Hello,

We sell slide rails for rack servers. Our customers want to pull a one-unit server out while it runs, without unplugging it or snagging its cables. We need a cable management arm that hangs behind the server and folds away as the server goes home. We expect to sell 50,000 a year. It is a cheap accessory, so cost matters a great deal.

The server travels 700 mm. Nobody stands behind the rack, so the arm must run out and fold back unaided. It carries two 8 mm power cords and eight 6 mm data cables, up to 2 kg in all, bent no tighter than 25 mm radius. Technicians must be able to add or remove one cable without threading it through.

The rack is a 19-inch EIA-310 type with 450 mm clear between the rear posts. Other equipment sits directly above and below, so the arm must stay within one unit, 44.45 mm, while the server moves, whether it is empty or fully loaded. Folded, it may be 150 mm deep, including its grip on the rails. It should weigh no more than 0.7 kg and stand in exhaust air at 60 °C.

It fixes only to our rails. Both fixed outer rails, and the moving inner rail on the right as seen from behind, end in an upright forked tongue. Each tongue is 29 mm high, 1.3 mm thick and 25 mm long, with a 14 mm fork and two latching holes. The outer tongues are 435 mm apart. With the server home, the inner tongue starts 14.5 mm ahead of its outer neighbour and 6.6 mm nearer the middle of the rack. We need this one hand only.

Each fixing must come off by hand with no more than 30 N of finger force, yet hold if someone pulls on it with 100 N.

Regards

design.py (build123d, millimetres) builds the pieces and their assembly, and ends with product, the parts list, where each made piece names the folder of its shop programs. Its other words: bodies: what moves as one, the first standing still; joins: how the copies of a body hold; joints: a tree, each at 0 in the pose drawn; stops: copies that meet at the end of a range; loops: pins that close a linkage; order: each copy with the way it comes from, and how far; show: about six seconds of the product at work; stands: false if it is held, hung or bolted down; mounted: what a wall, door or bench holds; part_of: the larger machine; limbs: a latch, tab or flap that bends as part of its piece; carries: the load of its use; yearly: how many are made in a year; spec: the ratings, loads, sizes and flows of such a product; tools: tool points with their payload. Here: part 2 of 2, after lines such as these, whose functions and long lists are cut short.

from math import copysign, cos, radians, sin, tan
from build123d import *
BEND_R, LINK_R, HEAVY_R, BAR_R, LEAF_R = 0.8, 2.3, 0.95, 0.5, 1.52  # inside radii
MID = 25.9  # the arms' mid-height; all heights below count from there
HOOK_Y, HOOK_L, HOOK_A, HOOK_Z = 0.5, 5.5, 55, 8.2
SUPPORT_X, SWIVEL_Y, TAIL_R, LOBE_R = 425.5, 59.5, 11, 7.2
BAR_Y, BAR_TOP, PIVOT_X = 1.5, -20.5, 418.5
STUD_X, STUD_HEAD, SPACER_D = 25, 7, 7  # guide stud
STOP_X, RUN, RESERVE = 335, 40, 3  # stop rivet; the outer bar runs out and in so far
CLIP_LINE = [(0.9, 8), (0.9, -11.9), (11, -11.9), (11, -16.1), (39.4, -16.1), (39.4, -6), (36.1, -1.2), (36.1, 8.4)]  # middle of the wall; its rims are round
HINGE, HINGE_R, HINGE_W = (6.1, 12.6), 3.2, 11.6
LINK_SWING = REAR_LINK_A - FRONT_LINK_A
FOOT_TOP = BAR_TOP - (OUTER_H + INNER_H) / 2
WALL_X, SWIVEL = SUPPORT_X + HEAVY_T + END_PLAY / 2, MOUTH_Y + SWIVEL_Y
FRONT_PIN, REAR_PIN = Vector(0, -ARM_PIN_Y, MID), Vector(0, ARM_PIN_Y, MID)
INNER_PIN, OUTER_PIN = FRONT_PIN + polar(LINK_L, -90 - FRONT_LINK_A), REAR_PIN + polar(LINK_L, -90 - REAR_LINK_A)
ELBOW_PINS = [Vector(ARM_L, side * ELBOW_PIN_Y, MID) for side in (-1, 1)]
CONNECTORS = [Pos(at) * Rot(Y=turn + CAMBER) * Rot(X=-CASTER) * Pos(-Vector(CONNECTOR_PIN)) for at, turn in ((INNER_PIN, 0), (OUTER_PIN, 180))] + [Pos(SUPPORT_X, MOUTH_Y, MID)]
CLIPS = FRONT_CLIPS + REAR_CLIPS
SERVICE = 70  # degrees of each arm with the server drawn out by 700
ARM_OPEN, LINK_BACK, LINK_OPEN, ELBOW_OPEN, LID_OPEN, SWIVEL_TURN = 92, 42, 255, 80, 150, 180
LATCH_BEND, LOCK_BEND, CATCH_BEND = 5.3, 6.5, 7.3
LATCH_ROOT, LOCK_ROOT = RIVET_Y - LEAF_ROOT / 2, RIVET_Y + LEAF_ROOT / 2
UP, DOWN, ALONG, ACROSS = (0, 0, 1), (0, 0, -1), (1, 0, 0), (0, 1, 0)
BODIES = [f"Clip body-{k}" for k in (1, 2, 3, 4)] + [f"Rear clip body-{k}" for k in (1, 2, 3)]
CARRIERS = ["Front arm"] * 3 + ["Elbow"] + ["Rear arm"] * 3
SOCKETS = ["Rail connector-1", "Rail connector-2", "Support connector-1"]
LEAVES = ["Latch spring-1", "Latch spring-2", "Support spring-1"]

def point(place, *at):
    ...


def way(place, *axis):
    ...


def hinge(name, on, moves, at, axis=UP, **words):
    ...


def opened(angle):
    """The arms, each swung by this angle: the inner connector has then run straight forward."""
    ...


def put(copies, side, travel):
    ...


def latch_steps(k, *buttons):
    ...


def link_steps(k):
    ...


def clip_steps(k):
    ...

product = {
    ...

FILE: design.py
    "joints": [
        hinge("rear link", "frame", "rear link", OUTER_PIN, range=[0, LINK_SWING], after=opened(30)),
        hinge("rear arm", "rear link", "rear arm", REAR_PIN, DOWN, range=[0, ARM_OPEN], after={"rear link": 0, "front arm": SERVICE}),
        hinge("elbow", "rear arm", "elbow", ELBOW_PINS[1], range=[0, ELBOW_OPEN], after={"rear link": 0, "rear arm": 30, "front arm": 30}),
        hinge("front arm", "elbow", "front arm", ELBOW_PINS[0], range=[0, ELBOW_OPEN]),
        hinge("front link", "front arm", "front link", FRONT_PIN, DOWN, range=[-LINK_BACK, LINK_OPEN], after={"front arm": 30}),
        hinge("inner connector", "front link", "inner connector", INNER_PIN, range=[0, LINK_SWING], after={"front arm": 30}),
        hinge("bar swing", "frame", "inner bar", (PIVOT_X, BAR_Y, MID + FOOT_TOP)),
        {"name": "bar slide", "type": "slide", "on": "inner bar", "moves": "outer bar", "at": (STOP_X, BAR_Y, MID + BAR_TOP), "axis": (-1, 0, 0), "range": [-RESERVE, RUN]},
        hinge("swivel", "frame", "support connector", (WALL_X, SWIVEL, MID), (-1, 0, 0), range=[0, SWIVEL_TURN], after={"lock": LOCK_BEND}, holds_by=["Lock button-1", "Support bracket-1"]),
        *[hinge(f"lid {k}", carrier.lower(), f"lid {k}", point(place, HINGE[0], 0, HINGE[1]), way(place, 0, -1, 0), range=[0, LID_OPEN], after={f"catch {k}": CATCH_BEND}, holds_by=[f"Clip lid-{k}", f"catch {k}"])
          for k, (place, carrier) in enumerate(zip(CLIPS, CARRIERS), 1)],
    ],
    "loops": [
        {"between": ["outer bar", "rear arm"], "at": (STUD_X, BAR_Y, MID + BAR_TOP), "axis": UP},
    ],
    "stops": [
        *[{"joint": joint, "at": at, "between": [f"Link stop-{k}", SOCKETS[k - 1]]} for k, joint in ((1, "inner connector"), (2, "rear link")) for at in (0, LINK_SWING)],
        *[{"joint": joint, "at": at, "between": [arm, "Elbow-1"]} for joint, arm in (("elbow", "Rear arm-1"), ("front arm", "Front arm-1")) for at in (0, ELBOW_OPEN)],
        {"joint": "rear arm", "at": 0, "between": ["Clip body-4", "Support bracket-1"]},
        *[{"joint": "bar slide", "at": at, "between": ["Stop rivet-1", "Inner bar-1"]} for at in (-RESERVE, RUN)],
        *[{"joint": "swivel", "at": at, "between": ["Support connector-1", "Support bracket-1"]} for at in (0, SWIVEL_TURN)],
    ],
    "limbs": [
        *[{"name": f"latch {k}", "of": LEAVES[k - 1], "box": [(-5, 0, -12), (1, LATCH_ROOT, 12)], "at": point(place, 0, LATCH_ROOT, 0), "axis": way(place, 0, 0, -1),
           "range": [0, LATCH_BEND], "with": [f"Release pad-{k}", f"Latch stop-{k}"]} for k, place in enumerate(CONNECTORS, 1)],
        {"name": "lock", "of": LEAVES[2], "box": [(-5, LOCK_ROOT, -8), (1, SWIVEL_Y, 8)], "at": point(CONNECTORS[2], 0, LOCK_ROOT, 0), "axis": UP,
         "range": [0, LOCK_BEND], "with": ["Lock button-1"]},  # the button slides straight, loose in the leaf
        *[{"name": f"catch {k}", "of": body, "box": [(33, -14, -14), (42, 14, 10)], "at": point(place, CLIP_LINE[4][0], 0, CLIP_LINE[4][1]), "axis": way(place, 0, -1, 0), "range": [0, CATCH_BEND]}
          for k, (place, body) in enumerate(zip(CLIPS, BODIES), 1)],
    ],
    "order": [
        {"put": ["Elbow-1"]},
        put("Glide-1", DOWN, 10),
        put("Front arm-1", (-1, 0, 0), 20), put("Hinge pin-8", UP, 35),
        {"group": "rear", "steps": [{"put": ["Rear arm-1"]}, put("Spacer-1", DOWN, 10), put("Outer bar-1", DOWN, 10), put("Guide stud-1", DOWN, 15)]},
        put("@rear", (-1, 0, 0), 40), put("Hinge pin-9", UP, 35),
        *[step for k in (1, 2) for step in latch_steps(k) + link_steps(k)],
        *[step for k in range(1, 8) for step in clip_steps(k)],
        put("Inner bar-1", ALONG, 180), put("Stop rivet-1", DOWN, 15),
        *latch_steps(3, "Lock button-1"),
        {"group": "support", "steps": [{"put": ["@connector 3"]}, put("Support bracket-1", ALONG, 35), put("Swivel rivet-1", ALONG, 10)]},
        put("@support", ALONG, 35), put("Bar pivot-1", UP, 15),  # set with the arms swung open
    ],
    "carries": [{"on": BODIES, "newtons": 20}],
    "spec": {
        "size": [449.1, 131, 43.5], "celsius": [5, 60],
        "swap": {"pull": ACROSS, "grip": "Rail connector-1", "release": "latch 1", "tools": False},  # with the server drawn out by 76, then the other two alike
        "loads": [{"on": LEAVES[1], "newtons": 50, "way": (0, -1, 0), "at": point(CONNECTORS[1], -BEND_R, HOOK_Y + HOOK_L, side * (HOOK_Z + 2))} for side in (1, -1)],  # 100 N on a latch
    },
    "show": [{"move": {**opened(arms), "rear link": 0, "catch 2": catch, "lid 2": lid}, "seconds": seconds} for arms, catch, lid, seconds in (
        (SERVICE, 0, 0, 2), (SERVICE, CATCH_BEND, 0, 0.3), (SERVICE, CATCH_BEND, 100, 0.7), (SERVICE, CATCH_BEND, 0, 0.7), (SERVICE, 0, 0, 0.3), (0, 0, 0, 2))],
}
